We need a gantry take-out robot: three straight axes, bolted on top of an injection press. It's for moulding firms that run three-plate moulds, where the runner hangs in a different gap from the moulding. Today someone opens the gate and picks the runner out by hand. We expect to sell 120 a year. Both pieces have to be out within 2 s of moving down and up, 1,050 mm down to the moulding and 1,100 mm to the runner. The moulding with its tool weighs 12 kg, the runner 3 kg. The moulding comes off upright and has to be laid flat on a belt to one side, 1,600 mm away, with 1.6 s for that move. It must land within 0.5 mm of the same place each time.

The press already has its pedestal: six M14 screws, two rows 80 mm apart, 180 mm pitch along the sideways travel. The farthest moulding hangs 1,050 mm out from the pedestal's centreline, and we need 700 mm of travel in that direction for both pieces. The shop crane passes overhead, so nothing may stand more than 1,450 mm above the pedestal's top. The hoist limits us to 480 kg without the pedestal. A cell offers 220 V three-phase, 2.9 kW continuous, and air at 5 bar. The press talks Euromap 67.

Reckon on a pick every 20 s, 6,000 hours a year, and five years before the main guides need replacing. The cell is fenced. On an emergency stop nothing may sink or let go of what it holds, and a power cut must not let an arm fall into the mould.

---

**Two gaps, two seconds**

The time in the mould sets the layout. At 1.5 m/s and 1 g, 1,050 mm takes 1.05/1.5 + 1.5/9.81 = 0.85 s, so down and up is 1.7 s. One arm that fetched the moulding and then the runner would need about 3.5 s. I therefore use two arms, each on its own carriage: the main arm for 12 kg, a slimmer runner arm for 3 kg. Both ride on the same pair of cross rails. Two separate cross frames would free them from each other, but would double the overhanging structure. The price of sharing is that a carriage gets its whole stroke only when the other stands at that end.

The crane decides the arms. A one-piece arm with 1,100 mm of stroke needs that much rail above its upper guide block. With that block's middle 290 above the saddle, and the saddle 159 above the pedestal's top, it stands at least 1,549 mm high against 1,450 allowed. So each arm has two stages. A rack drives the first, and an endless belt round two idlers on it, clamped to the carriage on one run and to the second stage on the other, doubles the travel. A second motor on the first stage would do the same, but it would ride up and down with its cables. Strokes become 1,200 and 1,250 mm, and the top is the runner arm's cap screws, about 1,300 mm above the pedestal.

**Hanging out over the press**

The main arm reaches 1,125 mm before the beam's front face, 1,205 from the pedestal's centreline. Two members 1,675 long and 125 high carry the cross rails. In 6063 extrusion each weighs about 15 kg; the same section in steel would be 43 kg, at the end of the longest lever in the machine, and the pair would use up 56 kg more of the mass allowance. With both loaded carriages at the nose, 62 and 39 kg, the pair sags just under 0.5 mm at the main arm. One die serves both, since a profile turned end for end is its own mirror image. The four arm stages are extrusions too.

All of this hangs on two traverse rails only 128 mm apart. I estimate a mean of 4.9 kN on each front block. The duty is 1.08 million picks a year, so five years at 3.2 m each is 17,300 km. Size 30 long flanged blocks with 54 kN give 50 km × (54/(1.5 × 4.9))³ = 19,800 km.

The beam is a hot-finished hollow section, 160 × 100 × 10 and 2,924 long. Welded strips carry the rails, with a datum bar between the rear rail and the rack. They are ground after welding and straightening, in one holding, so the weld's distortion goes out of the seats. A 15 mm plate inside the beam gives the pedestal's M14 screws their thread. The pedestal holds only one end. With about 219 kg at the far stop, 1,620 mm past the last pedestal screw, the beam would dip 2,150 × 1,620³/(3 × 210,000 × 7.36 × 10⁶) = 2 mm, so I put a pad there for a prop. The loaded carriages also twist the beam, by 1.14 × 10⁶ × 1,620/(81,000 × 1.5 × 10⁷) = 0.0015, or 1.8 mm at the main arm, so the prop must grip the beam and not just stand under it.

**What each axis needs**

The traverse moves those 219 kg. At 5 m/s² that takes 1,100 N. A 750 W motor of 2.4 N m, a 10:1 reducer and a 36 mm pitch radius give 2.4 × 10 × 0.95/0.036 = 630 N rated and 1,900 N peak, at 1.58 m/s. The move of 1,600 mm takes 1.3 s. A ball screw loses here: 25 mm thick and 1.9 m between bearings, it whips below 2,000 rpm even if both ends are held stiffly, which with a 20 mm lead is 0.67 m/s.

Crosswise, 400 W motors with 6:1 reducers pull AT5 belts 25 wide, with 310 N rated and 930 N peak at 1.5 m/s. Belts let the motors stay on the saddle instead of riding out to the nose.

The main lift carries a first stage of about 14 kg and a second of 14 kg plus 12. The second moves twice as far, so the rack holds 9.81 × (14 + 2 × 26) = 650 N. The motor gives 950 N rated, and the brake holds 3.8 × 10/0.024 = 1,580 N. Rising at 1 g takes 1,230 N of the 2,850 N peak. The runner lift holds about 300 N of its 600 N. With two 750 W and three 400 W motors the total is 2.7 kW; five of 750 W would pass the supply's limit.

The quarter turn is done by air: a 50 mm cylinder swings the tool plate through a link on a 30 mm crank. At 5 bar it gives 18 to 21 N m at the ends of the swing. The runner gripper is bought.

**Stopping and holding**

If a doubling belt lets go, the loaded main stage falls with 26 × 9.81 × 0.645 = 165 J. A 40 mm shock absorber for 175 J, screwed into a catch on that stage, lands on a steel stop. That is only 6% to spare on an estimated mass: the stage has to be weighed before release, and a heavier one needs a larger absorber. Shock absorbers also end the traverse, the lifts and both ends of the cross rails; urethane buffers lie between the carriages. On an emergency stop the drives brake, wrist and gripper air is dumped behind pilot check valves, and the brakes fall after 0.5 s. Vacuum has its own supply hose and stays on.

**Making and building 120 a year**

Carriage plates, ties and stage caps are laser-cut aluminium, with edges milled where they locate. Cabinet, trays, covers and valve box are laser-cut and bent sheet, which needs no tools of its own. The nose cover is vacuum-formed, so it has 3° of draft. The pinions are hobbed and their teeth induction-hardened. Motors, reducers, guides, racks, belts, chains, valves, air fittings and switchgear are bought.

The beam comes first, with its rails, trays and cabinet. Saddle, members and saddle drives are built aside and lowered on to the blocks. Each arm is finished on the bench and lowered on to the cross rails as one. Cables from the cabinet and hoses from the air set on the beam run through a chain in the tray to the valve box, then through one chain to each carriage and a tall one to each second stage. Belts are tensioned by draw screws on slotted idler plates.

**Check against the brief**

The model that follows doesn't yet have the longer shock absorbers that the lifts need, and it can't be released without them.

- Both pieces out in 2 s: met by calculation, 1.7 s for the main arm and less for the runner arm; the short pull off the mould comes on top.
- Depth 1,050 and 1,100 mm: met, 1,200 and 1,250. Longer absorbers on the lifts will take 2 × (10 + 12) = 44 of each and leave 1,156 and 1,206.
- Payload 12 and 3 kg: met by drives and brakes. At 12 kg the load's centre may lie at most 50 mm before the tool plate. That is 9 N m about the pivot, doubled when rising at 1 g, so the wrist has almost nothing left. Whether the mouldings keep to those 50 mm is still to be asked of the buyer; if not, the wrist needs a larger cylinder.
- Laid flat: met, 90°.
- Sideways 1,600 mm in 1.6 s: met by calculation, 1,800 mm of stroke and 1.3 s.
- Within 0.5 mm: to be tested, with the prop in place. The prop isn't part of the robot and has to be made to suit each press.
- Reach 1,050 mm: met, 1,205. Travel 700 mm: met, 775 for each carriage, but not independently. The arms stay at least 140 apart, and the tool plate's face lies 50 before the main arm's axis, so the runner must hang at least 190 behind that face. The buyer has yet to say whether it always does.
- Pedestal pattern: met.
- Height 1,450 mm: met, about 1,300, and 1,315 with the upper stop pressed in.
- Mass 480 kg: met by estimate, 415 kg; to be weighed.
- 220 V and 2.9 kW continuous: met by estimate. The ratings add up to 2.7 kW for the motors and 0.24 kW at 24 V, but the axes move for only about 6 s of a 20 s cycle, a mean of 2.7 × 6/20 + 0.24 = 1.05 kW; short peaks go higher. Air at 5 bar: met.
- Euromap 67: met, with a 50-pole socket and an input board for the press's signals.
- Guide life of five years: not shown yet. The traverse comes to 19,800 km against 17,300, but 5% more than the estimated 4.9 kN would use that up. The load has to be worked out with the forces of acceleration, and the blocks made larger if it is higher; the smaller guides are to be tested.
- Emergency stop: met by design, to be tested. Power cut: the brakes hold the arms, the main one with 1,580 N against 650, the runner's with 780 N against 300. The vacuum generator's hose is on the port of its valve that is open without current, so that it keeps sucking as long as the air lasts; on the other port the vacuum would be lost and a moulding held by it would drop. The price is that it uses air with the robot switched off, too.

Two more trade-offs are mine. The saddle brings 325 J to the traverse shock absorber at full speed, counting the rotor and the motor's rated push. A drive that fails at its peak push adds 0.05 × (1,900 − 630) = 64 J and makes it 389 J, where the usual absorber of this size takes 330 J. The saddle only gets there when something has failed, so I use the emergency-stop type with the same M33 thread and 50 mm of stroke, for 600 J. It is made for one mass and speed and for a limited number of such stops, so a heavier saddle needs another one. The same failure takes the main carriage from 78 to 86 J, and two absorbers for 41 J each would stop only 82 J. The cross rails therefore have the 59 J size, where the longer stroke makes it 88 J of 118 J; a longer one still would meet the valve box.

The lifts miss this. The same failure lands the main arm with 0.5 × (14 × 0.75² + 26 × 1.5²) + 0.015 × (650 + 2,850) = 86 J on an absorber for 59 J. They need 25 mm of stroke, top and bottom, and over 120 J for the lower one; the longer strokes must come out of the 150 mm of travel each arm has to spare, as racks and hoses allow no more overrun. Such absorbers usually have a thicker thread than M20. How they fit into the upright and the rear plate has still to be worked out, with only 15 mm from the upper one's axis to the first stage, and so has the arm's raised position, which comes 24 mm lower.

The belts and racks are open and rely on the fence.

design.py (build123d, millimetres) builds the pieces and their assembly, and ends with product, the parts list, where each made piece names the folder of its shop programs. Its other words: bodies: what moves as one, the first standing still; joins: how the copies of a body hold; joints: a tree, each at 0 in the pose drawn; stops: copies that meet at the end of a range; loops: pins that close a linkage; couples: gears, screws, belts and cables; cables: drawn only; order: each copy with the way it comes from, and how far; show: about six seconds of the product at work; stands: false if it is held, hung or bolted down; mounted: what a wall, door or bench holds; slings: cloth or cord fast to two bodies; yearly: how many are made in a year; spec: the ratings, loads, sizes and flows of such a product; drives: what moves each axis; tools: tool points with their payload; tolerances: datums, sizes and fits that matter, by piece. Part 1 of 6:

FILE: design.py
"""Servo traverse robot with two telescopic arms, which takes mouldings and runners out of an injection press.

x runs along the beam, y from the nose to the rear, z up. Pieces that occur once are drawn from the datum of their unit:
  beam    cabinet end, front face, top
  frame   middle of the saddle's top, over the beam's front face
  arm     middle of the second stage, level with the saddle's top; the runner arm is the main arm's layout turned half round
  wrist   middle of the cylinder's flange
"""
import math
from collections import defaultdict
from functools import cache
from itertools import pairwise, product as combinations
from typing import NamedTuple

from build123d import *


UP, DOWN, RIGHT, LEFT, REAR, FRONT = (0, 0, 1), (0, 0, -1), (1, 0, 0), (-1, 0, 0), (0, 1, 0), (0, -1, 0)

# ---------------------------------------------------------------- standard sizes
PITCH = {3: 0.5, 4: 0.7, 5: 0.8, 6: 1, 8: 1.25, 10: 1.5, 14: 2}  # ISO 261
CORE = {3: 2.5, 4: 3.3, 5: 4.2, 6: 5, 8: 6.8, 10: 8.5, 14: 12}
CLEARANCE = {3: 3.4, 4: 4.5, 5: 5.5, 6: 6.6, 8: 9, 10: 11, 14: 15.5}  # ISO 273
POCKET = {4: 7.5, 5: 9.5, 6: 11, 10: 17.5}  # counterbores for cap screws
CLINCH_NUT = {4: (5.4, 7.9), 5: (6.4, 8.7)}  # hole in the sheet, body
CAP_HEAD = {3: (5.5, 2.5), 4: (7, 3), 5: (8.5, 4), 6: (10, 5), 8: (13, 6), 10: (16, 8)}  # ISO 4762: head, key
BUTTON_HEAD = {3: (5.7, 1.65, 2), 4: (7.6, 2.2, 2.5), 5: (9.5, 2.75, 3), 6: (10.5, 3.3, 4), 8: (14, 4.4, 5)}  # ISO 7380: head, height, key
SUNK_HEAD = 2.24  # ISO 10642, in diameters
G_QUARTER, G_EIGHTH = (13.2, 1.34), (9.7, 0.91)  # ISO 228 pipe threads: diameter, pitch
SHEET, THIN_SHEET = 2, 1.5
GRINDING = 0.5  # stock on a long seat
EDGE_BREAK = 0.3  # cut edges are broken before coating: small pieces are tumbled, large plates chamfered or brushed
DOWEL_D, DOWEL_L, PIN_TIGHT, PIN_SLIP = 8, 20, 0.03, 0.02  # an m6 pin is pressed into a hole reamed under size, and slides in one reamed over size


class Guide(NamedTuple):
    """Profile rail and ball block to ISO 12090; rail_hole is the catalogue's hole for the rail's screws."""
    size: int
    rail_w: float
    rail_h: float
    height: float
    block_w: float
    block_l: float
    body_l: float
    gap: float
    across: float
    along: float
    block_screw: int
    block_thread: float
    rail_screw: int
    rail_screw_l: int
    rail_hole: float
    pocket_d: float
    pocket_h: float
    rail_kg_m: float
    block_g: int
    pitch: int = 60


GUIDE_15 = Guide(15, 15, 15, 28, 34, 61, 39, 4.3, 26, 26, 4, 6, 4, 16, 4.5, 7.5, 5.3, 1.45, 180)
GUIDE_20 = Guide(20, 20, 17.5, 30, 44, 78, 50, 4.6, 32, 36, 5, 7.5, 5, 20, 6, 9.5, 8.5, 2.21, 300)
GUIDE_30 = Guide(30, 28, 26, 42, 90, 120, 93, 6, 72, 52, 10, 16, 8, 30, 9, 14, 12, 4.47, 1440, 80)
RAIL_MARGIN, RAIL_PLUG_H = 20, 2.2


class Drive(NamedTuple):
    """High-inertia servo motor with a 60 or 80 flange on a planetary reducer of size AE070 or AE090, with a DIN 6885 key.

    Heights count from the reducer's face. brake is the holding torque; rpm is the axis's top speed, of the motor's 5000.
    """
    watts: int
    torque: float
    frame: int
    motor_l: int
    motor_pilot: int
    motor_circle: int
    motor_shaft: int
    brake: float
    rpm: int
    ratio: int
    reducer_d: int
    reducer_l: int
    pilot: int
    bolt_circle: int
    screw: int
    shaft: int
    key: int
    shoulder: int
    shaft_l: int
    end_screw: int
    teeth_z: tuple
    motor_g: int
    reducer_g: int
    head: str = "Cap"

    @property
    def rotor_r(self):
        return 0.3 * self.frame

    @property
    def wheel_l(self):  # from the shaft's shoulder to the end washer
        return self.teeth_z[1] - self.shoulder


# The loads are 15 to 17 times the rotors' inertia. The loaded arms hang on 67% (main) and 51% (runner) of the rated torque, and on 40% of the brakes'.
TRAVERSE_DRIVE = Drive(watts=750, torque=2.4, frame=80, motor_l=140, motor_pilot=70, motor_circle=90, motor_shaft=19, brake=0, rpm=4200, motor_g=2600,
                       ratio=10, reducer_d=90, reducer_l=85, pilot=68, bolt_circle=80, screw=6, reducer_g=3200,
                       shaft=22, key=6, shoulder=10, shaft_l=46, end_screw=8, teeth_z=(30, 53))
MAIN_DRIVE = TRAVERSE_DRIVE._replace(motor_l=170, brake=3.8, rpm=3000, teeth_z=(23, 47), motor_g=3400)
CROSS_DRIVE = Drive(watts=400, torque=1.3, frame=60, motor_l=115, motor_pilot=50, motor_circle=70, motor_shaft=14, brake=0, rpm=3600, motor_g=1300,
                    ratio=6, reducer_d=70, reducer_l=70, pilot=52, bolt_circle=62, screw=5, reducer_g=1400,
                    shaft=16, key=5, shoulder=8, shaft_l=36, end_screw=5, teeth_z=(18, 45), head="Button")
RUNNER_DRIVE = CROSS_DRIVE._replace(motor_l=150, brake=1.6, rpm=4500, ratio=8, teeth_z=(22, 44), motor_g=1800, head="Cap")
MOTOR_PEAK, EFFICIENCY, MOTOR_FLANGE, END_WASHER = 3, 0.95, 8, 3
PLUG_THREAD, PLUG_H, PLUG_REACH, CLAMP_HUB = 22, 60, 30, 10
HUB_WALL, PULLEY_FLANGE_D, PULLEY_FLANGE_T = 5, 52, 1.5


class Gearing(NamedTuple):
    """Pinion and square rack, 20 degree pressure angle."""
    module: float
    teeth: int
    rack: int
    rack_screw: int
    rack_screw_l: int

    @property
    def radius(self):
        return self.module * self.teeth / 2

    @property
    def step(self):
        return self.module * math.pi


TRAVERSE_GEARING, MAIN_GEARING, RUNNER_GEARING = Gearing(2, 36, 20, 5, 20), Gearing(2, 24, 20, 5, 25), Gearing(1.5, 22, 17, 4, 20)
PRESSURE_ANGLE, BACKLASH, RACK_SCREW_IN, RACK_SCREW_PITCH = 20, 0.15, 6, 125

BELT_W, BELT_T, BELT_PITCH, PULLEY_TEETH, PULLEY_R = 25, 1.5, 5, 30, 23.25
BELT_TOOTH, BELT_TOOTH_TIP, BELT_FLANK = 1.2, 2.5, 25  # AT5 to ISO 17396
PULLEY_PITCH_R = PULLEY_TEETH * BELT_PITCH / 2 / math.pi
IDLER_W, IDLER_FLANGE_R, IDLER_FLANGE_T = 31, 27, 2.5
BEARING_BORE, BEARING_D, BEARING_W, BEARING_RING = 12, 28, 8, 17.1  # 6001-2RS
IDLER_PLATE_T, IDLER_OFFSET, IDLER_SCREWS, IDLER_SCREW_ROWS, IDLER_SLOT = 12, 18, (40, 70), (-8, 8), 10
IDLER_PLATE_END, IDLER_PLATE_EDGE, TENSIONER_L, TENSIONER_W, TENSIONER_SCREWS = IDLER_SCREWS[1] + 13, IDLER_OFFSET + 15, 12, 30, (-9, 9)
TENSIONER_X = IDLER_PLATE_END + IDLER_SLOT / 2  # the draw screw has 5 of travel; a belt takes 3
GUARD_X, GUARD_SCREWS, GUARD_H = (-20, 55), (0, 20), 51
BELT_STANDOFF = 32  # from the face that carries the idler plate to the middle of the belt
CLAMP_L, CLAMP_W, CLAMP_T, CLAMP_ROWS, CLAMP_SCREWS = 60, 45, 9, (-17.5, 17.5), (-20, 20)
CLAMP_CHANNEL, CLAMP_SQUEEZE, CLAMP_GROOVES = BELT_W + 0.6, 0.1, range(-25, 26, BELT_PITCH)
STOP_L, STOP_W, STOP_H, STOP_SCREWS, BUFFER_D, BUFFER_L, OVERTRAVEL = 44, 25, 25, (21, 35), 25, 15, 5
SWITCH_L, SWITCH_H, SWITCH_T, SWITCH_SCREWS, SWITCH_SCREW_Y = 24, 26, 18, (-7, 7), 7  # a switch senses with the end away from its screws
SWITCH_GAP, TRIP = 2, 2  # a limit switch opens that far past the stroke's end


class Absorber(NamedTuple):
    """Hydraulic shock absorber, held between two nuts in a steel block."""
    thread: int
    joules: int
    stroke: int
    body_l: int
    proud: int
    cap_d: int
    cap_l: int
    nut_flats: int
    holder: tuple
    axis_h: int
    screw: int
    screw_l: int
    screw_y: int
    grams: int

    @property
    def reach(self):  # from the holder's face to the cap's
        return self.proud + self.stroke + ROD_LEFT + self.cap_l


# A large one stops the saddle from full speed, even with the motor at its peak push: that brings 389 J, and it is rated for an emergency stop
LARGE_ABSORBER = Absorber(thread=33, joules=600, stroke=50, body_l=120, proud=15, cap_d=25, cap_l=14, nut_flats=41,
                          holder=(40, 80, 50), axis_h=25, screw=10, screw_l=50, screw_y=28, grams=550)
SMALL_ABSORBER = Absorber(thread=20, joules=41, stroke=13, body_l=68, proud=14, cap_d=14, cap_l=8, nut_flats=24,
                          holder=(25, 50, 50), axis_h=36, screw=6, screw_l=55, screw_y=17, grams=130)
ABSORBER_PITCH, ABSORBER_NUT_H, ROD_LEFT = 1.5, 8, 4
# An arm lands on a lift absorber, and rises against a small one; their holders bridge a notch in the edge of upright and rear plate.
# Both are too small for the main lift's motor at its peak push, which brings 86 J down and 62 J up; longer ones have still to be fitted
LIFT_ABSORBER = Absorber(thread=20, joules=59, stroke=15, body_l=73, proud=12, cap_d=14, cap_l=8, nut_flats=24,
                         holder=(20, 56, 25), axis_h=12.5, screw=6, screw_l=30, screw_y=21, grams=150)
LIFT_NOTCH_W, LIFT_NOTCH_DEPTH, UP_ABSORBER_IN, UP_ABSORBER_SUNK, HEADROOM = 30, 44, 8, 2, 2
# The main carriage brings up to 88 J to two lift absorbers, which sit on the cross rails' ends in the small one's holders
CROSS_ABSORBER = LIFT_ABSORBER._replace(holder=SMALL_ABSORBER.holder, axis_h=SMALL_ABSORBER.axis_h, screw_l=SMALL_ABSORBER.screw_l, screw_y=SMALL_ABSORBER.screw_y)
# If its doubling belt lets go, a second stage falls on a long-stroke absorber, which is rated for an emergency stop and screwed into the stage's catch
FALL_ABSORBER = LIFT_ABSORBER._replace(joules=175, stroke=40, body_l=105, proud=11, grams=200)


class Chain(NamedTuple):
    """Cable chain: outer radius of its loop, and the lengths of its fixed and its moving run."""
    width: float
    height: float
    radius: float
    link: float
    fixed_run: float
    moving_run: float
    moving_seat: str  # the side of the last link that is screwed down
    screw_l: int = 6


CHAIN_WALL, CHAIN_LIP, CHAIN_SCREW_IN = 1.5, 8, 22

# ---------------------------------------------------------------- beam (beam datum)
BEAM_L, BEAM_D, BEAM_H, BEAM_WALL, BEAM_R, BEAM_CAP = 2924, 160, 100, 10, 15, 6  # hot-finished hollow section to EN 10210
STROKE_START, TRAVERSE_STROKE, SADDLE_X = 560, 1800, 1100
PEDESTAL_PITCH, PEDESTAL_ROWS, PEDESTAL_PLATE_T = 180, (40, 120), 15  # six M14 for the pedestal on the press
TRAVERSE_RAIL_X, TRAVERSE_RAIL_L, TRAVERSE_RAIL_Y, TRAVERSE_BLOCK_X = 100, 2760, (16, 144), 144
# Two strips are welded on the tube, and the datum bar on the rear one. The rear rail and the rack lie against the bar; the front rail is set by the saddle.
# The straightened beam is too long to mill, so its seats and the bar's flanks are ground in one holding
SEAT_T, FRONT_SEAT_Y, REAR_SEAT_Y, DATUM_W, DATUM_T, PLUG_WELD_D, PLUG_WELD_PITCH = 5.5, (0, 35), (125, 190), 17, 4, 9, 240
DATUM_Y = TRAVERSE_RAIL_Y[1] + GUIDE_30.rail_w / 2
HOOK_Y, HOOK_T = 26, 12
RACK_PITCH_Y, TRAVERSE_RACK_L = DATUM_Y + DATUM_W + TRAVERSE_GEARING.rack - TRAVERSE_GEARING.module, 1900
DOG_Y, DOG_L, DOG_W, DOG_H = 54, 60, 12, 30
PAD_X, PAD_L, PAD_W, PAD_T = 2090, 390, 130, 6
SHELF_X, SHELF_T, SHELF_D, SHELF_WING, SHELF_ROWS = (-345, 155), 12, 165, (-250, -40, 250), (25, 80, 135)
SHELF_BEAM_X, SHELF_CABINET_X = (30, 135), (-320, -198)
HANGER_X, HANGER_W, HANGER_T, HANGER_TOP, HANGER_REACH = (312, 1325, 1595, 2595), 50, 6, -28, 395
TRAY_Y, TRAY_W, TRAY_H, TRAY_Z, TRAY_ROWS = 310, 150, 40, -238, (-63, 63)
TRAY_SPANS, SPLICE_X, SPLICE_L, SPLICE_T = ((140, 1458), (1462, 2635)), 1460, 180, 6
TRAVERSE_LOOP_X = 1965
TRAVERSE_CHAIN = Chain(116, 62, 248, 66, 435, 700, "inner", 8)  # 70 of its upper run stay straight at the stroke's far end
AIR_X, AIR_Y, AIR_Z, AIR_BRACKET_W, AIR_BRACKET_T, AIR_PORT_X, AIR_TEES = 212, 192, -227, 60, 4, 28, (-28, -92)
BOWL_DROP, AIR_SPUR_X = 154, -160
CABLE_TIES = [((-238, 243, -158), (1, 0.25, -0.6)), ((-160, 262, -190), (1, 0.25, -0.35)), ((-75, 282, -218), (1, 0.2, -0.25))]  # place and heading of the bundle
CABLE_TIE_ACROSS, CABLE_TIE_THROUGH, CABLE_TIE_D, CABLE_TIE_R = (-28, 23), (-17.5, 27), 3, 9

# ---------------------------------------------------------------- cabinet (beam datum)
CABINET_W, CABINET_D, CABINET_H, CABINET_BEVEL, CABINET_LIP = 502, 305, 622, 75, 42
CABINET_MID, CABINET_TOP = -CABINET_W / 2, CABINET_H - BEAM_H
COVER_PROUD, COVER_HALF, COVER_FACET, COVER_KNEE, COVER_FLANGE, COVER_SCREW_X = 50, 188, 28, 50, 25, 226
COVER_SCREW_Z = (-75, 212, 498)
FAN_Y, FAN_Z, FAN_W, FAN_PROUD, FAN_HOLE, FAN_SCREWS = 88, 250, 148, 40, 116, (-66, 66)
OUTLET_X, OUTLET_Y, OUTLET_W, OUTLET_D = -298, 228, 90, 66
BACKPLATE_Y, BACKPLATE_T, BACKPLATE_HALF, BACKPLATE_Z, SPACER_D = 280, 4, 205, (-10, 435), 16
SPACER_L = CABINET_D - SHEET - BACKPLATE_Y - BACKPLATE_T
EAR, EAR_T = 12, 3  # mounting ears of the switchgear
SWITCHGEAR = {  # width, height, depth, then x and z of each on the back plate
    "Servo drive 750 W": (66, 160, 150, [(-410, 325), (-330, 325)]),
    "Servo drive 400 W": (52, 160, 150, [(-255, 325), (-188, 325), (-121, 325)]),
    "Breaker": (54, 80, 70, [(-410, 170)]),
    "Contactor": (45, 80, 85, [(-345, 170), (-290, 170)]),
    "Safety relay": (45, 80, 100, [(-236, 170)]),
    "Terminal strip": (130, 50, 45, [(-140, 170)]),
    "Power supply": (70, 90, 110, [(-400, 55)]),
    "Brake relays": (36, 50, 60, [(-330, 72)]),
    "Controller": (150, 90, 60, [(-220, 55)]),
    "Relay module": (54, 90, 70, [(-108, 55)]),
}
FILTER_Y, FILTER_Z, FILTER_SIZE, FILTER_SCREWS = 82, 110, (76, 110, 45), ((-28, 28), (-45, 45))
# A braking resistor for each drive, on stand-offs before the air outlet
RESISTOR_L, RESISTOR_W, RESISTOR_H, RESISTOR_EAR, RESISTOR_SCREWS, RESISTOR_Y, RESISTOR_Z = 215, 40, 20, 15, (-100, 100), range(45, 246, 50), 330
IO_BOARD, IO_BOARD_AT, BOARD_T, BOARD_MARGIN, BOARD_PROP_X, STANDOFF_L = (200, 110), (195, 50), 1.6, 6, 36, 10
IO_PLUGS = {"24 V": (-86, -30), "inputs": (-26, 45), "air": (-72, 45), "controller": (-24, 0), "outputs": (-22, -46)}  # pin 1 of each
PRESS_BOARD, PRESS_BOARD_AT, PRESS_PLUGS = (140, 90), (170, 60), {"24 V": (-62, -20), "press": (-22, 36), "controller": (-8, -32)}
PLUG_TOP, LUG_T, LUG_REACH, GROMMET_WALL = BOARD_T + 6, 0.8, 20, 3
SOCKETS = {  # x, then width and height of the flange and of the cut-out, then the screws
    "Press socket": (-120, (102, 56), (74, 48), ((-46, 46), (-21, 21))),  # Euromap 67: Han 50 D in a bulkhead housing of size 32 A
    "Pendant socket": (-230, (62, 36), (26, 26), ((-25, 25), 0)),
    "Gate socket": (-330, (62, 36), (26, 26), ((-25, 25), 0)),
    "Mains socket": (-420, (70, 44), (34, 34), ((-29, 29), 0)),
}
SOCKET_Z = -55

# ---------------------------------------------------------------- saddle and cross frame (frame datum)
SADDLE_T, SADDLE_HALF, SADDLE_Y = 11.5, 233, (-55, 498)  # ground on both faces
SADDLE_SCREW_X, SADDLE_SCREW_Y, SADDLE_DOWEL_Y = 212, (-38, 40, 102, 145), (-15, 123)
RAM_L, RAM_W, RAM_H, RAM_SCREWS = 80, 25, 40, (-62, -25)  # the blocks under the saddle that meet the shock absorbers
MEMBER_Y, MEMBER_H, MEMBER_INNER, MEMBER_FOOT, MEMBER_BULGE, MEMBER_TOP = (-1515, 160), 125, 180, 238, 255, 241
MEMBER_CHORD, MEMBER_WALL, MEMBER_SKIN, MEMBER_WEB_Z, MEMBER_GROOVES = 12, 8, 6, 46, (22, 92, 106)
TIE_T, TIE_HALF, TIE_SCREW_X, TIE_SCREW_IN, TIE_NOTCH = 12, 232, (190, 225), 7, (108, 180)
CROSS_RAIL_X, CROSS_RAIL_Y, CROSS_RAIL_L, CROSS_STROKE = 205, -1408, 1480, 775
# Each cross rail lies against a rib of its member. The members are too long to mill, so seat and rib are ground in one holding
RIB_X, RIB_W, RIB_H, RAIL_SEAT_W, RELIEF = CROSS_RAIL_X + GUIDE_20.rail_w / 2, 4, 3, 22, 1
CROSS_ABSORBER_X, CROSS_FLAG_W, CROSS_FLAG_T = 209, 52, 4
CROSS_BELT_X, CROSS_BELT_Z = MEMBER_INNER - BELT_STANDOFF, 50
MOTOR_PLATE_T, MOTOR_PLATE_W, MOTOR_PLATE_H = 12, 84, 88
RAIL_COVER_OUT, RAIL_COVER_IN, RAIL_COVER_FOOT, RAIL_COVER_TOP, RAIL_COVER_SCREW_X, RAIL_COVER_LIP = 243, 160, 220, 182, 230, 14
RAIL_COVER_SCREW_Y = (-1390, -900, -680, -450, 70)
NOSE_DEPTH, NOSE_WALL, NOSE_CORNER, NOSE_EDGE, NOSE_BULGE, NOSE_DRAFT, NOSE_POST_X, NOSE_POST_D, NOSE_SEAM = 62, 2.5, 38, 12, 15, 3, 130, 26, 0.5
BOX_Y, BOX_TOP, BOX_RETURN, BOX_SILL, LID_DROP, LID_R = (160, 500), 440, 24, 130, 48, 8
BOX_HALF = SADDLE_HALF + SHEET
LID_PLAY = 0.5  # on each side, for the powder coat and the scatter of the bends
GAUGE_Y, GAUGE_Z, GAUGE_D, KNOB_X, KNOB_Z, SIGHT_Y, SIGHT_D = 385, 222, 54, -200, 268, 465, 24
SIDE_WINDOW_AT, DUMP_VALVE_AT = (205, 145), (370, 293)
VALVES_AT, VACUUM_AT, VALVE_BOARD, VALVE_BOARD_AT = (-60, 300), (-60, 190), (140, 100), (130, 300)
SIGNAL_PLUGS = {"inputs": (-50, 40), "outputs": (20, 40)}
SENSOR_PLUGS, VALVE_PLUGS = [(12.5 * (k - 3.5), -37) for k in range(8)], [(16 * k - 6, 25) for k in range(4)]
GROUP_PLUGS = {"Main": ((-40, -10), 2), "Runner": ((-15, -10), 3), "tool": ((10, -10), 3)}  # place and signals of the many-cored leads
SOLENOID_X = {"wrist": -42, "gripper": -14, "vacuum": 14, "blow-off": 42}
CHAIN_SHELF_T, CHAIN_SHELF_L, CHAIN_SHELF_DROP = 5, 70, 60
CROSS_CHAIN_X, CROSS_CHAIN_START = 202, 135
WINDOW_X, WINDOW_Z, WINDOW_W, WINDOW_H, WINDOW_R, TRIM_WALL = 186, RAIL_COVER_TOP + 21, 46, 36, 5, 1.5  # where the cables leave the box

# ---------------------------------------------------------------- arms (arm datum)
PLATE_T, DECK_HALF, DECK_FRONT, DECK_OPEN, DECK_LEG = 15, 230, -260, -112, 138
DECK_Z = MEMBER_H + GUIDE_20.height
DECK_TOP = DECK_Z + PLATE_T
UPRIGHT_FOOT, UPRIGHT_FRONT, GUSSET_Y, GUSSET_T, GUSSET_TOP, GUSSET_TOE = 90, -160, -138, 12, 280, 40
UPRIGHT_HEEL, UPRIGHT_SCREW_Y, UPRIGHT_DOWEL_Y, MILLED_R = -98, (-84, -20), (-52, 22), 6.5
REAR_GAP, REAR_PLATE_T, REAR_PLATE_Z, REAR_PLATE_REACH, REAR_PLATE_LEG, REAR_PLATE_SCREW_X = 9, 12, (DECK_Z - 7, DECK_TOP + 7), 150, 32, (170, 205)
TONGUE_X, FLAG_L, FLAG_W, FLAG_T, FLAG_SCREWS, FLAG_SCREW_IN = (34, 62), 74, 22, 3, (8, 24), 6
CATCH_Y, CATCH_SPAN, CATCH_Z, CATCH_H, CATCH_SCREWS, FALL_ABSORBER_Y = -29, (-38, 12), 1020, 52, (8, 44), -24
LIMIT_DOG_H, LIMIT_DOG_LEG, LIMIT_DOG_T, SENSOR_BOX, SENSOR_BOX_Y = 40, 26, 3, (60, 44, 22), -22
HANGER_BLOCK_Y, FIXED_CLAMP_Z, MOVING_CLAMP_Z, CARRIER_LEG = -80, 207, 930, 20
OUTER_RAIL_Z, OUTER_RAIL_L, INNER_RAIL_Z, INNER_RAIL_L = 50, 1020, 10, 940
STAGE_FOOT, STAGE_NOSE_WALL, STAGE_NOSE_ROW, IDLER_IN, STAGE_CAP_T, STAGE_TOE_W, INNER_BLOCKS = 20, 15, 6, 100, 15, 28, (70, 250)
ARM_CHAIN_X, ARM_LOOP_Z = 74, 990
ARM_CHAIN = Chain(75, 35, 138, 46, 675, 85, "outer")
BRACKET_T, CHAIN_POST_TOP = 4, 372
JUNCTION_W, JUNCTION_H, JUNCTION_REAR, JUNCTION_SHELF, JUNCTION_HOLE_Z, JUNCTION_HOLE_IN = 143, 64, -36, 55, 28, 35
HOSE_HOLE_D, HOSE_IN_Z, UPRIGHT_HOLE_Y, LEAD_HOLE_D, LEAD_HOLE_Y, LEAD_GROMMET_D = 20, 800, -128, 16, -122, 9


class Arm(NamedTuple):
    """A carriage with its telescopic arm: the first stage runs on the upright, the second on the first."""
    name: str
    y: float
    turn: float
    cross: tuple
    stroke: float
    guide: Guide
    drive: Drive
    gearing: Gearing
    motor_z: float
    outer_blocks: tuple
    first_w: float
    first_y: tuple
    first_top: float
    first_wall: float
    rail_y: float
    second_w: float
    second_d: float
    second_z: tuple
    end_screw: int
    hose_out_z: float
    pulley_y: float
    idler_y: float
    chain: Chain
    tall_chain: Chain
    cover_y: float

    @property
    def inner(self):  # the first stage's face toward the second
        return -self.second_w / 2 - self.guide.height

    @property
    def outer(self):
        return self.inner - self.first_w

    @property
    def upright(self):  # the upright's face toward the first stage
        return self.outer - self.guide.height

    @property
    def rear(self):  # the rear edge of deck and upright
        return self.first_y[1] + REAR_GAP

    @property
    def rear_top(self):  # of the rear plate
        return self.outer_blocks[1] + 15

    @property
    def sensor_z(self):
        return self.motor_z - self.drive.reducer_d / 2 - 30

    @property
    def back_wall(self):  # of the first stage, which takes one of the cap's screws
        return 2 * self.end_screw

    @property
    def idler_x(self):
        return self.outer + self.first_w / 2 + IDLER_OFFSET

    @property
    def belt_y(self):
        return self.first_y[0] - BELT_STANDOFF

    @property
    def pitch_y(self):  # the rack's pitch line
        return self.first_y[0] + STAGE_NOSE_ROW + RACK_SCREW_IN - self.gearing.rack + self.gearing.module

    @property
    def junction_z(self):  # the floor on which the crosswise chain ends
        return RAIL_COVER_TOP + 2 * self.chain.radius - self.chain.height

    @property
    def side(self):  # the member along which its belt runs
        return -1 if self.turn else 1

    @property
    def cross_body(self):
        return f"{self.name.lower()} cross"

    @property
    def first_body(self):
        return f"{self.name.lower()} lift"

    @property
    def second_body(self):
        return f"{self.name.lower()} telescope"


MAIN = Arm(name="Main", y=-1025, turn=0, cross=(-100, CROSS_STROKE - 100), stroke=1200, guide=GUIDE_20, drive=MAIN_DRIVE, gearing=MAIN_GEARING,
           motor_z=352, outer_blocks=(120, 330), first_w=50, first_y=(-50, 50), first_top=1108, first_wall=8, rail_y=20,
           second_w=60, second_d=100, second_z=(-122, 1110), end_screw=6, hose_out_z=135, pulley_y=330, idler_y=-1315,
           chain=Chain(76, 40, 130, 46, 1500, 180, "inner"), tall_chain=ARM_CHAIN, cover_y=MEMBER_Y[0] + 1)
RUNNER = Arm(name="Runner", y=-320, turn=180, cross=(110 - CROSS_STROKE, 110), stroke=1250, guide=GUIDE_15, drive=RUNNER_DRIVE, gearing=RUNNER_GEARING,
             motor_z=305, outer_blocks=(120, 290), first_w=30, first_y=(-40, 28), first_top=1120, first_wall=6, rail_y=0,
             second_w=70, second_d=40, second_z=(-65, 1103), end_screw=5, hose_out_z=10, pulley_y=420, idler_y=-1010,
             chain=Chain(76, 40, 105, 46, 805, 380, "inner"), tall_chain=ARM_CHAIN._replace(radius=128), cover_y=-1420)
SECOND_WALL, SECOND_THIN_WALL, SECOND_BOSS, FOOT_SCREW_IN = 8, 5, 11, 7
STRIKER_W, STRIKER_Z, STRIKER_T = 64, (872, 1055), 3
AIR_BLOCK_W, AIR_BLOCK_D, AIR_BLOCK_Z, AIR_PORTS = 55, 35, (28, 88), (-18, 0, 18)
FOOT_T, FOOT_X, FOOT_HALF, WRIST_X = 25, (-52, 88), 54, -18
TAB_Y, TAB_W, TAB_H, TAB_T = -22, 36, 22, 4
CONNECTOR_X, CONNECTOR_H, COUPLER_ARM_H = 54, 32, 20

# ---------------------------------------------------------------- wrist (wrist datum) and runner gripper
FLANGE_W, FLANGE_T, FLANGE_SCREWS, BARREL_W, BARREL_CHAMFER, BARREL_L = 62, 12, (-24, 24), 58, 17, 92
BORE, BORE_L, ROD_D, GLAND_D, GLAND_L, ROD_BUSH_L, PORT_Z = 50, 72, 16, 20, 12, 8.5, (-6.5, -68.5)
PISTON_TOP, PISTON_L, PISTON_GROOVE_D, PISTON_GROOVE_W, SEAL_SEAT_D, SEAL_SEAT_H = -50, 15, 45, 4, 56, 2
CLEVIS_W, CLEVIS_GAP, CLEVIS_Y, CLEVIS_BRIDGE, BRIDGE_HOLE, CHEEK_R = 40, 22, (-28, 22), 10, 21.5, 12
PIVOT_Y, PIVOT_Z, PIVOT_D, BUSH_D, BUSH_FLANGE_D, BUSH_FLANGE_T = -24, -163, 10, 14, 18, 1
CRANK, CRANK_ANGLE, LINK_L, LINK_T, LINK_R, LINK_PIN, LINK_PIN_L, LINK_BUSH_D, LINK_PLAY, FORK_DEPTH = 30, -45, 32, 6, 7.5, 6, 16, 8, 0.5, 16
FORK = LINK_T + LINK_PLAY  # the link's plate is rolled up to 0.3 over its thickness
CRANK_Y, CRANK_Z = PIVOT_Y + CRANK * math.cos(math.radians(CRANK_ANGLE)), PIVOT_Z + CRANK * math.sin(math.radians(CRANK_ANGLE))
ROD_PIN_Z, KNUCKLE_FORK_Y = CRANK_Z + math.sqrt(LINK_L**2 - CRANK_Y**2), PIVOT_Y + 8
PISTON_STROKE, PISTON_BOSS_D, ROD_END_Z = 2 * (PIVOT_Z - CRANK_Z), 30, ROD_PIN_Z - 7
BUMPER_T, MAGNET_D, MAGNET_T, SPIGOT_D, SPIGOT_L, SPANNER_HOLES = 2, 46, 4, 12, 4, (-10, 10)  # the bumpers on the piston's bosses are the wrist's stops
PISTON_CROWN, ROD_SHOULDER = -PISTON_STROKE - BUMPER_T, BUMPER_T - BORE_L
REED_Y, REED_Z, REED_SPAN, REED_W, REED_T, REED_SCREWS = 34, (-6, -48), (-19, 5), 10, 6, (-15, -7)  # on the barrel's back, level with the magnet at each stop
STUD, STUD_L, ROD_PLAY, SET_SCREW, SET_SCREW_L, THROTTLE_L = 8, 20, 0.08, 5, 10, 24
PIN_SEAT, PIVOT_PLAY = LINK_PIN - PIN_TIGHT, 0.07  # 0.04 of the play is left on an m6 pin once the bush is pressed in
TOOL_FACE, TOOL_T, TOOL_W, TOOL_Z, TOOL_FOOT, TOOL_SCREW_Z, TOOL_PORT_Z = -50, 8, 76, (-226, -103), 58, (-173, -153), -132
TOOL_HOLE_X, TOOL_HOLE_PITCH, VACUUM_PORT_Z = 26, 18, -193
# The wrist gives 18 to 21 N m at the ends of its swing, and 29 in the middle. The tool's moment about the pivot is limited to 9 N m
# (12 kg, 50 before the plate), which stays on its stop while the arm rises at 1 g.
FLIP, FLIP_SECONDS, AIR_MPA = 90, 0.5, 0.5
GRIPPER_W, GRIPPER_D, GRIPPER_L, JAW_L, JAW_PIVOT_X, JAW_SWING = 46, 24, 172, 48, 9, 20
JAW_TEETH, JAW_TOOTH_PITCH, JAW_TOOTH_H, JAW_LEAN = 4, 3.5, 1.2, 5  # the toothed tips stand parallel on a sprue of 8

# ---------------------------------------------------------------- datums
BEAM_DATUM = Pos(0, 0, BOWL_DROP - AIR_Z)
FRAME_DATUM = BEAM_DATUM * Pos(SADDLE_X, 0, SEAT_T + GUIDE_30.height + SADDLE_T)
WRIST_AT = Pos(WRIST_X, 0, MAIN.second_z[0] - FOOT_T)


def arm_place(arm):
    return Pos(0, arm.y, 0) * Rot(0, 0, arm.turn)


# ================================================================ sketches and features
def level(z=0):
    """Sketch plane (x, y); it extrudes upward."""
    return Plane.XY.offset(z)


def side(x=0):
    """Sketch plane (y, z); it extrudes to the right."""
    return Plane.YZ.offset(x)


def front(y=0):
    """Sketch plane (x, z); it extrudes to the front."""
    return Plane.XZ.offset(-y)


def aim(at, z, x=None):
    """The place of a piece whose origin lies at a point, with its z and x along the given ways."""
    return Location(Plane(at, x or (REAR if abs(Vector(z).X) > 0.5 else RIGHT), z))


def point(place, *at):
    return (place * Pos(*at)).position


def heading(place, way):
    return point(place, *way) - place.position


def grid(*axes):
    """All points whose coordinates are taken from the given numbers or lists."""
    return list(combinations(*(axis if isinstance(axis, (tuple, list, range)) else (axis,) for axis in axes)))


def about(middle, offsets):
    return [middle + offset for offset in offsets]


def both(size):
    return (-size, size)


def outline(plane, corners):
    """A polygon; a third number rounds that corner."""
    with BuildSketch(plane) as sketch:
        Polygon(*(corner[:2] for corner in corners), align=None)
        for a, b, radius in (corner for corner in corners if len(corner) > 2 and corner[2]):
            fillet(sketch.vertices().sort_by_distance((a, b, 0))[0], radius)
    return sketch.sketch


def rect(plane, across, along, radius=0):
    (a0, a1), (b0, b1) = sorted(across), sorted(along)
    return outline(plane, [(a0, b0, radius), (a1, b0, radius), (a1, b1, radius), (a0, b1, radius)])


def octagon(plane, across, along, cut):
    (a0, a1), (b0, b1) = across, along
    return outline(plane, [(a0 + cut, b0), (a1 - cut, b0), (a1, b0 + cut), (a1, b1 - cut), (a1 - cut, b1), (a0 + cut, b1), (a0, b1 - cut), (a0, b0 + cut)])


def discs(plane, spots, diameter):
    with BuildSketch(plane) as sketch:
        with Locations(*spots):
            Circle(diameter / 2)
    return sketch.sketch


def disc(plane, diameter):
    return discs(plane, [(0, 0)], diameter)


def hexagon(plane, flats, spot=(0, 0)):
    with BuildSketch(plane) as sketch:
        with Locations(spot):
            RegularPolygon(flats / 2, 6, major_radius=False)
    return sketch.sketch


def slots(plane, spots, length, width, angle=0):
    with BuildSketch(plane) as sketch:
        with Locations(*spots):
            SlotOverall(length, width, rotation=angle)
    return sketch.sketch


def turned(corners):
    """Half section (radius, z) of a round piece."""
    return outline(Plane.XZ, corners)


def bent(plane, path, thickness, radius=None):
    """Section of bent sheet; path follows one face, and the metal lies to its left."""
    radius = radius or thickness
    points = [Vector(p) for p in path]
    normals = [Vector(a.Y - b.Y, b.X - a.X).normalized() for a, b in pairwise(points)]
    face, back = [], []
    for p, before, after in zip(points, [normals[0], *normals], [*normals, normals[-1]]):
        turn = before.cross(after).Z
        radii = (0, 0) if abs(turn) < 1e-9 else (radius + thickness, radius) if turn > 0 else (radius, radius + thickness)
        q = p + (before + after) * (thickness / (1 + before.dot(after)))
        face.append((p.X, p.Y, radii[0]))
        back.append((q.X, q.Y, radii[1]))
    return outline(plane, face + back[::-1])


def bend(plane, a, b, angle, thickness, radius=None):
    """The bend on the edge a-b of a sheet panel that lies left of it, and the plane of the next panel (origin at b, x toward a, y outward)."""
    radius = radius or thickness
    start, end, normal = plane.from_local_coords(a), plane.from_local_coords(b), plane.z_dir
    along = (end - start).normalized()
    centre, spin = (end + normal * (thickness + radius), -along) if angle > 0 else (end - normal * radius, along)
    edge = Face(Wire.make_polygon([start, end, end + normal * thickness, start + normal * thickness]))
    swing = Axis((0, 0, 0), spin)
    beyond = Plane(centre + (end - centre).rotate(swing, abs(angle)), -along, normal.rotate(swing, abs(angle)))
    return Solid.revolve(edge, abs(angle), Axis(centre, spin)), beyond


def tapped_hole(size, depth):
    """A thread of that depth, drilled two pitches deeper."""
    core, end = CORE[size] / 2, depth + 2 * PITCH[size]
    section = [(0, 0), (size / 2, 0), (size / 2, -depth), (core, -depth), (core, -end), (0, -end - core / math.tan(math.radians(59)))]
    return Solid.revolve(Face(Wire.make_polygon([(r, 0, z) for r, z in section])), 360, Axis.Z)


def blind_hole(diameter, depth):
    """It ends in the drill's point."""
    r = diameter / 2
    return Solid.revolve(Face(Wire.make_polygon([(0, 0, 0), (r, 0, 0), (r, 0, -depth), (0, 0, -depth - r / math.tan(math.radians(59)))])), 360, Axis.Z)


def taps(way, spots, size, depth):
    return [aim(spot, way) * tapped_hole(size, depth) for spot in spots]


class Dowels(NamedTuple):
    """Pins across a joint: their middles lie at spots. They are driven in from way, through the outer piece, and are tight in the other."""
    way: tuple
    spots: list

    def places(self):
        return [aim(spot, self.way) * Pos(0, 0, -DOWEL_L / 2) for spot in self.spots]

    def holes(self, thickness):
        return [aim(spot, self.way) * Solid.make_cylinder((DOWEL_D + PIN_SLIP) / 2, thickness) for spot in self.spots]

    def seats(self):
        return [aim(spot, self.way) * blind_hole(DOWEL_D - PIN_TIGHT, DOWEL_L / 2 + 4) for spot in self.spots]


class Bolts(NamedTuple):
    """A screwed joint: the heads bear at spots and face along way; the thread takes hold grip further in."""
    way: tuple
    spots: list
    size: int
    length: int
    grip: float
    head: str = "Cap"

    def places(self, inward=0):
        return [aim(spot, self.way) * Pos(0, 0, -inward) for spot in self.spots]

    def moved(self, place):
        return self._replace(way=tuple(heading(place, self.way)), spots=[tuple(point(place, *spot)) for spot in self.spots])

    def holes(self, diameter=None):
        """The holes through what the screws clamp."""
        radius = (diameter or CLEARANCE[self.size]) / 2
        cutter = Solid.make_cylinder(radius, self.grip, Plane((0, 0, -self.grip)))
        if self.head == "Sunk":
            rim = SUNK_HEAD * self.size / 2
            cutter = cutter.fuse(Solid.make_cone(radius, rim, rim - radius, Plane((0, 0, radius - rim))))
        return [place * cutter for place in self.places()]

    def pockets(self, diameter, height):
        """Counterbores or access holes over the heads."""
        return [place * Solid.make_cylinder(diameter / 2, height) for place in self.places()]

    def threads(self, through=0):
        """The tapped holes, two pitches longer than the screws reach, or through a wall of that thickness."""
        return [place * tapped_hole(self.size, max(through, self.length - self.grip) + 2 * PITCH[self.size]) for place in self.places(self.grip)]

    def clinch_holes(self):
        return self.seats(CLINCH_NUT[self.size][0], SHEET)

    def seats(self, diameter, depth):
        """Plain holes beyond the grip, for clinch nuts, stand-offs or screws with nuts."""
        return [place * Solid.make_cylinder(diameter / 2, depth) for place in self.places(self.grip + depth)]


class Track(NamedTuple):
    """A rail: place has x along it from its first end, and z off the face that carries it; its screws pass through a strip under it.

    Its threads are spotted through the rail itself, clamped in its place, and the two pieces are numbered as a pair.
    """
    guide: Guide
    place: Location
    length: float
    strip: float = 0

    def stations(self):
        return range(RAIL_MARGIN, self.length - RAIL_MARGIN + 1, self.guide.pitch)

    def bolts(self, stations=None):
        foot = self.guide.rail_h - self.guide.pocket_h
        return Bolts(UP, grid(stations or self.stations(), 0, foot), self.guide.rail_screw, self.guide.rail_screw_l, foot + self.strip).moved(self.place)

    def block_bolts(self, stations, grip, length):
        g = self.guide
        spots = [spot for s in stations for spot in grid(about(s, both(g.along / 2)), both(g.across / 2), g.height + grip)]
        return Bolts(UP, spots, g.block_screw, length, grip).moved(self.place)


# ================================================================ joints between the pieces
def rack_bolts(gearing, length):
    """In a rack's own frame: x along it, teeth toward +y from the pitch line, z off the face that carries it."""
    grip = gearing.rack - gearing.rack_screw - 1
    spots = grid(range(25, length, RACK_SCREW_PITCH), gearing.module - gearing.rack + RACK_SCREW_IN, grip)
    return Bolts(UP, spots, gearing.rack_screw, gearing.rack_screw_l, grip)


def reducer_bolts(drive, plate):
    """In a drive's frame: the origin on the reducer's face, z along the output shaft."""
    reach = both(drive.bolt_circle / 2 * math.sqrt(0.5))
    return Bolts(UP, grid(reach, reach, plate), drive.screw, 25 if drive.screw > 5 and plate > 12 else 20, plate, drive.head)


def motor_bolts(drive):
    reach = both(drive.motor_circle / 2 * math.sqrt(0.5))
    return Bolts(DOWN, grid(reach, reach, -drive.reducer_l - MOTOR_FLANGE), drive.screw - 1, 16, MOTOR_FLANGE)


def hub_bolt(drive):
    """Across the slit of the reducer's clamping hub."""
    return Bolts(REAR, [(drive.motor_shaft / 2 + 3.5, 4.5, 11 - drive.reducer_l)], 4, 10, 5)


def shaft_bolt(drive):
    top = drive.teeth_z[1] + END_WASHER
    return Bolts(UP, [(0, 0, top)], drive.end_screw, 20, top - drive.shaft_l, "Button")


def chain_bolts(chain, moving):
    """In a chain's frame: the origin in the middle of the loop, the runs along -x, the fixed one at -y, z across."""
    outer = not moving or chain.moving_seat == "outer"
    y = chain.radius - CHAIN_WALL if outer else chain.radius - chain.height + CHAIN_WALL
    spots = grid(CHAIN_SCREW_IN - (chain.moving_run if moving else chain.fixed_run), y if moving else -y, both(chain.width / 2 - 16))
    return Bolts(FRONT if moving and outer else REAR, spots, 4, chain.screw_l, CHAIN_WALL, "Button")


def board_bolts(size):
    """In a board's frame: the origin in the middle of its underside. The long board is also held beside each of its plugs."""
    x, y = (length / 2 - BOARD_MARGIN for length in size)
    beside_plugs = grid(both(BOARD_PROP_X), (-y, 0, y), BOARD_T) if size == IO_BOARD else []
    return Bolts(UP, grid(both(x), both(y), BOARD_T) + beside_plugs, 3, 10, BOARD_T, "Button")


def ear_bolts(height):
    """In the frame of a piece of switchgear, whose back lies on z = 0."""
    return Bolts(UP, grid(0, both(height / 2 + EAR / 2), EAR_T), 4, 8, EAR_T)


def socket_bolts(name):
    return Bolts(UP, grid(*SOCKETS[name][3], EAR_T), 4, 8, EAR_T)


def holder_bolts(absorber):
    """In a holder's frame: the origin at the foot of its face, x toward the carriage."""
    (length, _, height), size = absorber.holder, absorber.screw
    return Bolts(UP, grid(-length / 2, both(absorber.screw_y), height - size - 1), size, absorber.screw_l, height - size - 1)


def back_bolts(across, along):
    """Screws through a sheet wall into the tapped back of a unit that stands on z = 0."""
    return Bolts(DOWN, grid(across, along, -SHEET), 4, 8, SHEET, "Button")


STOP_BOLTS = Bolts(UP, grid([-s for s in STOP_SCREWS], 0, STOP_H - 9), 6, 25, STOP_H - 9)  # a stop faces +x
LIFT_HOLDER_BOLTS = Bolts(UP, grid(both(LIFT_ABSORBER.screw_y), 0, 0), LIFT_ABSORBER.screw, LIFT_ABSORBER.screw_l, LIFT_ABSORBER.holder[0])  # z = 0 is the holder's face
SWITCH_BOLTS = Bolts(UP, grid(SWITCH_SCREWS, SWITCH_SCREW_Y, SWITCH_T), 3, 25, SWITCH_T)
DOG_BOLTS = Bolts(UP, grid((-DOG_L + 12, -12), 0, DOG_H - 5), 4, 35, DOG_H - 5)
RAM_BOLTS = Bolts(UP, grid(RAM_SCREWS, 0, RAM_H - 11), 10, 40, RAM_H - 11)
FLAG_BOLTS = Bolts(UP, grid(FLAG_SCREWS, FLAG_SCREW_IN, FLAG_T), 4, 10, FLAG_T, "Button")
CATCH_BOLTS = Bolts(UP, grid(CATCH_SCREWS, 0, STOP_H - 9), 6, 25, STOP_H - 9)  # x up the stage from the catch's lower face
FALL_ABSORBER_AT = aim((0, FALL_ABSORBER_Y, STOP_H / 2), LEFT)
LIMIT_DOG_BOLTS = Bolts(UP, grid(both(12), -28, LIMIT_DOG_T), 4, 10, LIMIT_DOG_T, "Button")  # from the foot of the face that is sensed
SENSOR_BOX_BOLTS = Bolts(UP, grid(both(SENSOR_BOX[0] / 2 - 6), 0, SENSOR_BOX[2]), 4, 30, SENSOR_BOX[2])
CLAMP_BOLTS = Bolts(UP, grid(CLAMP_SCREWS, CLAMP_ROWS, CLAMP_T), 5, 20, CLAMP_T)  # z = 0 is the belt's back
CROSS_FLAG_BOLTS = Bolts(UP, grid(CLAMP_SCREWS, CLAMP_ROWS, CLAMP_T + CROSS_FLAG_T), 5, 25, CLAMP_T + CROSS_FLAG_T, "Sunk")
GUARD_BOLTS = Bolts(REAR, grid(GUARD_SCREWS, IDLER_PLATE_EDGE + THIN_SHEET, IDLER_PLATE_T / 2), 4, 8, THIN_SHEET, "Button")
AXLE_L = BELT_STANDOFF - IDLER_PLATE_T + BEARING_W
AXLE_BOLT = Bolts(UP, [(0, 0, IDLER_PLATE_T + AXLE_L + 1.6)], 8, 40, AXLE_L + 1.6, "Button")
FAN_BOLTS = Bolts(UP, grid(FAN_SCREWS, FAN_SCREWS, EAR_T), 4, 8, EAR_T)
RESISTOR_BOLTS = Bolts(UP, grid(RESISTOR_SCREWS, 0, THIN_SHEET), 3, 10, THIN_SHEET, "Button")
FILTER_BOLTS, VALVE_BOLTS, VACUUM_BOLTS = back_bolts(*FILTER_SCREWS), back_bolts(both(55), both(25)), back_bolts(both(40), 0)
REGULATOR_BOLTS, GAUGE_BOLTS, DUMP_BOLTS = back_bolts(0, both(26)), back_bolts(both(38), 0), back_bolts(both(56), 0)


def idler_bolts(hand):
    """In an idler's frame: z along its axle from the face that carries the plate, the screws toward +x and to one hand."""
    return Bolts(UP, grid(IDLER_SCREWS, about(hand * IDLER_OFFSET, IDLER_SCREW_ROWS), IDLER_PLATE_T), 5, 20, IDLER_PLATE_T)


def tensioner_bolts(hand):
    return Bolts(UP, grid(TENSIONER_X + TENSIONER_L / 2, about(hand * IDLER_OFFSET, TENSIONER_SCREWS), IDLER_PLATE_T), 5, 20, IDLER_PLATE_T)


def draw_bolt(hand):
    """It draws the idler plate toward the tension block."""
    return Bolts(RIGHT, [(TENSIONER_X + TENSIONER_L, hand * IDLER_OFFSET, IDLER_PLATE_T / 2)], 5, 30, TENSIONER_X + TENSIONER_L - IDLER_PLATE_END)


# On the beam
TRAVERSE_TRACKS = [Track(GUIDE_30, Pos(TRAVERSE_RAIL_X, y, SEAT_T), TRAVERSE_RAIL_L, SEAT_T) for y in TRAVERSE_RAIL_Y]
TRAVERSE_STATIONS = about(SADDLE_X - TRAVERSE_RAIL_X, both(TRAVERSE_BLOCK_X))
TRAVERSE_ENDS = ((STROKE_START, -1), (STROKE_START + TRAVERSE_STROKE, 1))
TRAVERSE_STOPS = [aim((x + s * (SADDLE_HALF + OVERTRAVEL + LARGE_ABSORBER.reach), BEAM_D / 2, 0), UP, (-s, 0, 0)) for x, s in TRAVERSE_ENDS]
TRAVERSE_DOGS = [aim((x + s * (SADDLE_HALF + SWITCH_T / 2 + TRIP), DOG_Y, 0), UP, (-s, 0, 0)) for x, s in TRAVERSE_ENDS]
TRAVERSE_RACK_AT = Pos(SADDLE_X - 94 * TRAVERSE_GEARING.step, RACK_PITCH_Y, SEAT_T)
TRAVERSE_RACK_BOLTS = rack_bolts(TRAVERSE_GEARING, TRAVERSE_RACK_L).moved(TRAVERSE_RACK_AT)
PEDESTAL_BOLTS = Bolts(DOWN, grid(about(STROKE_START, (-PEDESTAL_PITCH, 0, PEDESTAL_PITCH)), PEDESTAL_ROWS, -BEAM_H), 14, 25, BEAM_WALL)  # they come with the pedestal
PEDESTAL_PLATE_BOLTS = Bolts(DOWN, grid(about(STROKE_START, both(PEDESTAL_PITCH / 2)), BEAM_D / 2, -BEAM_H), 6, 20, BEAM_WALL, "Sunk")
PAD_BOLTS = Bolts(DOWN, grid((PAD_X + 25, PAD_X + PAD_L - 25), PEDESTAL_ROWS, -BEAM_H - PAD_T), 6, 16, PAD_T, "Button")
SHELF_BOLTS = Bolts(DOWN, grid(SHELF_BEAM_X, SHELF_ROWS, -BEAM_H - SHELF_T), 10, 25, SHELF_T)
CABINET_BOLTS = Bolts(DOWN, grid(SHELF_CABINET_X, SHELF_ROWS, -BEAM_H - SHELF_T), 10, 30, SHELF_T + SHEET)
HANGER_BOLTS = Bolts(REAR, grid(0, BEAM_D + HANGER_T, (-45, -75)), 8, 16, HANGER_T)  # from a hanger's middle
TRAY_BOLTS = Bolts(UP, grid(0, about(TRAY_Y, TRAY_ROWS), TRAY_Z + SHEET), 5, 8, SHEET, "Button")
SPLICE_BOLTS = TRAY_BOLTS._replace(spots=grid(about(SPLICE_X, (-65, -25, 25)), about(TRAY_Y, TRAY_ROWS), TRAY_Z + SHEET))
TRAVERSE_CHAIN_AT = aim((TRAVERSE_LOOP_X, TRAY_Y, TRAY_Z + SHEET + TRAVERSE_CHAIN.radius), FRONT)
TRAY_CHAIN_BOLTS = chain_bolts(TRAVERSE_CHAIN, False).moved(TRAVERSE_CHAIN_AT)
AIR_BRACKET_BOLTS = Bolts(REAR, grid(about(AIR_X + 12, both(16)), BEAM_D + AIR_BRACKET_T, -60), 6, 12, AIR_BRACKET_T)
AIR_UNIT_BOLTS = Bolts(FRONT, grid(about(AIR_X + 5, both(14)), BEAM_D, AIR_Z + 42), 4, 12, AIR_BRACKET_T, "Button")

# In the cabinet
COVER_BOLTS = Bolts(FRONT, grid(about(CABINET_MID, both(COVER_SCREW_X)), -THIN_SHEET, COVER_SCREW_Z), 5, 10, THIN_SHEET, "Button")
SPACER_SPOTS = grid(about(CABINET_MID, both(BACKPLATE_HALF - 14)), (BACKPLATE_Z[0] + 14, BACKPLATE_Z[1] - 14))
SPACER_BOLTS = Bolts(REAR, [(x, CABINET_D, z) for x, z in SPACER_SPOTS], 6, 10, SHEET, "Button")
BACKPLATE_BOLTS = Bolts(FRONT, [(x, BACKPLATE_Y, z) for x, z in SPACER_SPOTS], 6, 12, BACKPLATE_T, "Button")
PLATE_EARTH = Bolts(FRONT, [(-330, BACKPLATE_Y - 2 * LUG_T, 20)], 4, 8, 2 * LUG_T)

FLOOR_EARTH = Bolts(UP, [(-100, 100, SHEET + 2 * LUG_T - BEAM_H)], 4, 12, SHEET + 2 * LUG_T)  # through the floor into the cabinet plate, and so to the beam
FAN_AT = aim((-CABINET_W, FAN_Y, FAN_Z), LEFT, FRONT)
FILTER_AT = aim((SHEET - CABINET_W, FILTER_Y, FILTER_Z), RIGHT)
IO_BOARD_PLACE = aim((STANDOFF_L - CABINET_W, *IO_BOARD_AT), RIGHT, UP)
PRESS_BOARD_PLACE = aim((-STANDOFF_L, *PRESS_BOARD_AT), LEFT, UP)
RESISTORS = [aim((-STANDOFF_L, y, RESISTOR_Z), LEFT, UP) for y in RESISTOR_Y]
SWITCHGEAR_AT = {name: [aim((x, BACKPLATE_Y, z), FRONT) for x, z in sizes[3]] for name, sizes in SWITCHGEAR.items()}
SOCKET_AT = {name: aim((sizes[0], CABINET_D, SOCKET_Z), REAR) for name, sizes in SOCKETS.items()}

# On the saddle and the cross frame
BEAM_IN_FRAME = FRAME_DATUM.inverse() * BEAM_DATUM
SADDLE_BLOCK_BOLTS = [track.block_bolts(TRAVERSE_STATIONS, SADDLE_T, 25).moved(BEAM_IN_FRAME) for track in TRAVERSE_TRACKS]
TRAVERSE_DRIVE_AT = aim((0, RACK_PITCH_Y + TRAVERSE_GEARING.radius, 0), DOWN, FRONT)
TRAVERSE_SWITCHES = {s: aim((s * SADDLE_HALF, DOG_Y, point(BEAM_IN_FRAME, 0, 0, DOG_H).Z + SWITCH_GAP + SWITCH_H / 2), (s, 0, 0), (0, s, 0)) for s in (-1, 1)}  # they look down
RAMS = [aim((s * SADDLE_HALF, BEAM_D / 2, -SADDLE_T), DOWN, (s, 0, 0)) for s in (-1, 1)]
TIE_SPOTS = grid([s * x for s in (-1, 1) for x in TIE_SCREW_X], (TIE_SCREW_IN, MEMBER_H - TIE_SCREW_IN))
FRONT_TIE_BOLTS = Bolts(FRONT, [(x, MEMBER_Y[0] - TIE_T, z) for x, z in TIE_SPOTS], 6, 25, TIE_T)
REAR_TIE_BOLTS = Bolts(REAR, [(x, MEMBER_Y[1] + TIE_T, z) for x, z in TIE_SPOTS], 6, 25, TIE_T)
NOSE_BOLTS = Bolts(REAR, grid(both(NOSE_POST_X), MEMBER_Y[0], MEMBER_H / 2), 6, 30, TIE_T)
MEMBER_BOLTS = Bolts(DOWN, grid(both(SADDLE_SCREW_X), SADDLE_SCREW_Y, -SADDLE_T), 8, 25, SADDLE_T)
MEMBER_DOWELS = {s: Dowels(DOWN, grid(s * SADDLE_SCREW_X, SADDLE_DOWEL_Y, 0)) for s in (-1, 1)}
CROSS_TRACKS = {s: Track(GUIDE_20, aim((s * CROSS_RAIL_X, CROSS_RAIL_Y, MEMBER_H), UP, REAR), CROSS_RAIL_L) for s in (-1, 1)}
# The main deck's front edge meets the front pair of shock absorbers, and the runner deck's meets the rear pair
CROSS_STOP_REACH = OVERTRAVEL + CROSS_ABSORBER.reach - DECK_FRONT
CROSS_STOPS = {s: [aim((s * CROSS_ABSORBER_X, MAIN.y + MAIN.cross[0] - CROSS_STOP_REACH, MEMBER_H), UP, REAR),
                   aim((s * CROSS_ABSORBER_X, RUNNER.y + RUNNER.cross[1] + CROSS_STOP_REACH, MEMBER_H), UP, FRONT)] for s in (-1, 1)}
MOTOR_PLATE_BOLTS = Bolts(LEFT, grid(-CROSS_BELT_Z - SADDLE_T, (-32, 0, 32), MOTOR_PLATE_T / 2), 6, 25, SADDLE_T)  # in the drive's frame
BOX_BOLTS = [Bolts((s, 0, 0), grid(s * BOX_HALF, (200, 330, 460), -SADDLE_T / 2), 4, 10, SHEET, "Button") for s in (-1, 1)]
BOX_FRONT_BOLTS = Bolts(FRONT, grid(both(BOX_HALF - 14), BOX_Y[0], (222, 368, 382)), 4, 8, SHEET, "Button")
LID_BOLTS = [Bolts((s, 0, 0), grid(s * (BOX_HALF + LID_PLAY + SHEET), (215, 445), BOX_TOP - 25), 4, 8, LID_PLAY + SHEET, "Button") for s in (-1, 1)]
BOX_CHAIN_BOLTS = chain_bolts(TRAVERSE_CHAIN, True).moved(BEAM_IN_FRAME * TRAVERSE_CHAIN_AT)
CHAIN_SHELF_Z = BOX_CHAIN_BOLTS.spots[0][2] - CHAIN_WALL
CHAIN_SHELF_BOLTS = Bolts(RIGHT, grid(BOX_HALF, about(TRAY_Y, (-40, 0, 40)), CHAIN_SHELF_Z - 42), 5, 8, SHEET, "Button")
VALVES_PLACE, VACUUM_PLACE = aim((VALVES_AT[0], SADDLE_Y[1], VALVES_AT[1]), FRONT), aim((VACUUM_AT[0], SADDLE_Y[1], VACUUM_AT[1]), FRONT)
REGULATOR_PLACE, GAUGE_PLACE = aim((KNOB_X, SADDLE_Y[1], KNOB_Z), FRONT), aim((-SADDLE_HALF, GAUGE_Y, GAUGE_Z), RIGHT)
DUMP_PLACE = aim((-SADDLE_HALF, *DUMP_VALVE_AT), RIGHT)
SIDE_WINDOWS = {s: aim((s * BOX_HALF, *SIDE_WINDOW_AT), (-s, 0, 0)) for s in (-1, 1)}  # for the leads of the traverse's switches
VALVE_BOARD_PLACE = aim((VALVE_BOARD_AT[0], BOX_Y[1] - STANDOFF_L, VALVE_BOARD_AT[1]), FRONT)


def rail_cover_bolts(s):
    return Bolts(UP, grid(s * RAIL_COVER_SCREW_X, RAIL_COVER_SCREW_Y, MEMBER_H + SHEET), 4, 10, SHEET, "Button")


def cross_drive_at(arm):
    return aim((arm.side * (CROSS_BELT_X - sum(CROSS_DRIVE.teeth_z) / 2), arm.pulley_y, CROSS_BELT_Z), (arm.side, 0, 0), UP)


def cross_idler_at(arm):
    return aim((arm.side * MEMBER_INNER, arm.idler_y, CROSS_BELT_Z), (-arm.side, 0, 0), FRONT)


def cross_switches(arm):
    """The front and the rear limit switch, which look up at the flag under the belt clamp; the rear one is also the home switch."""
    z = CROSS_BELT_Z + PULLEY_R + BELT_T - CROSS_FLAG_BOLTS.grip - SWITCH_GAP - SWITCH_H / 2
    ends = [arm.y + arm.side * HANGER_BLOCK_Y + end + past for end, past in zip(arm.cross, both(CLAMP_L / 2 + TRIP))]
    return [aim((arm.side * MEMBER_INNER, y, z), (-arm.side, 0, 0), (0, arm.side, 0)) for y in ends]


def cross_chain_at(arm):
    return aim((-arm.side * CROSS_CHAIN_X, CROSS_CHAIN_START - arm.chain.fixed_run, RAIL_COVER_TOP + arm.chain.radius), LEFT, FRONT)
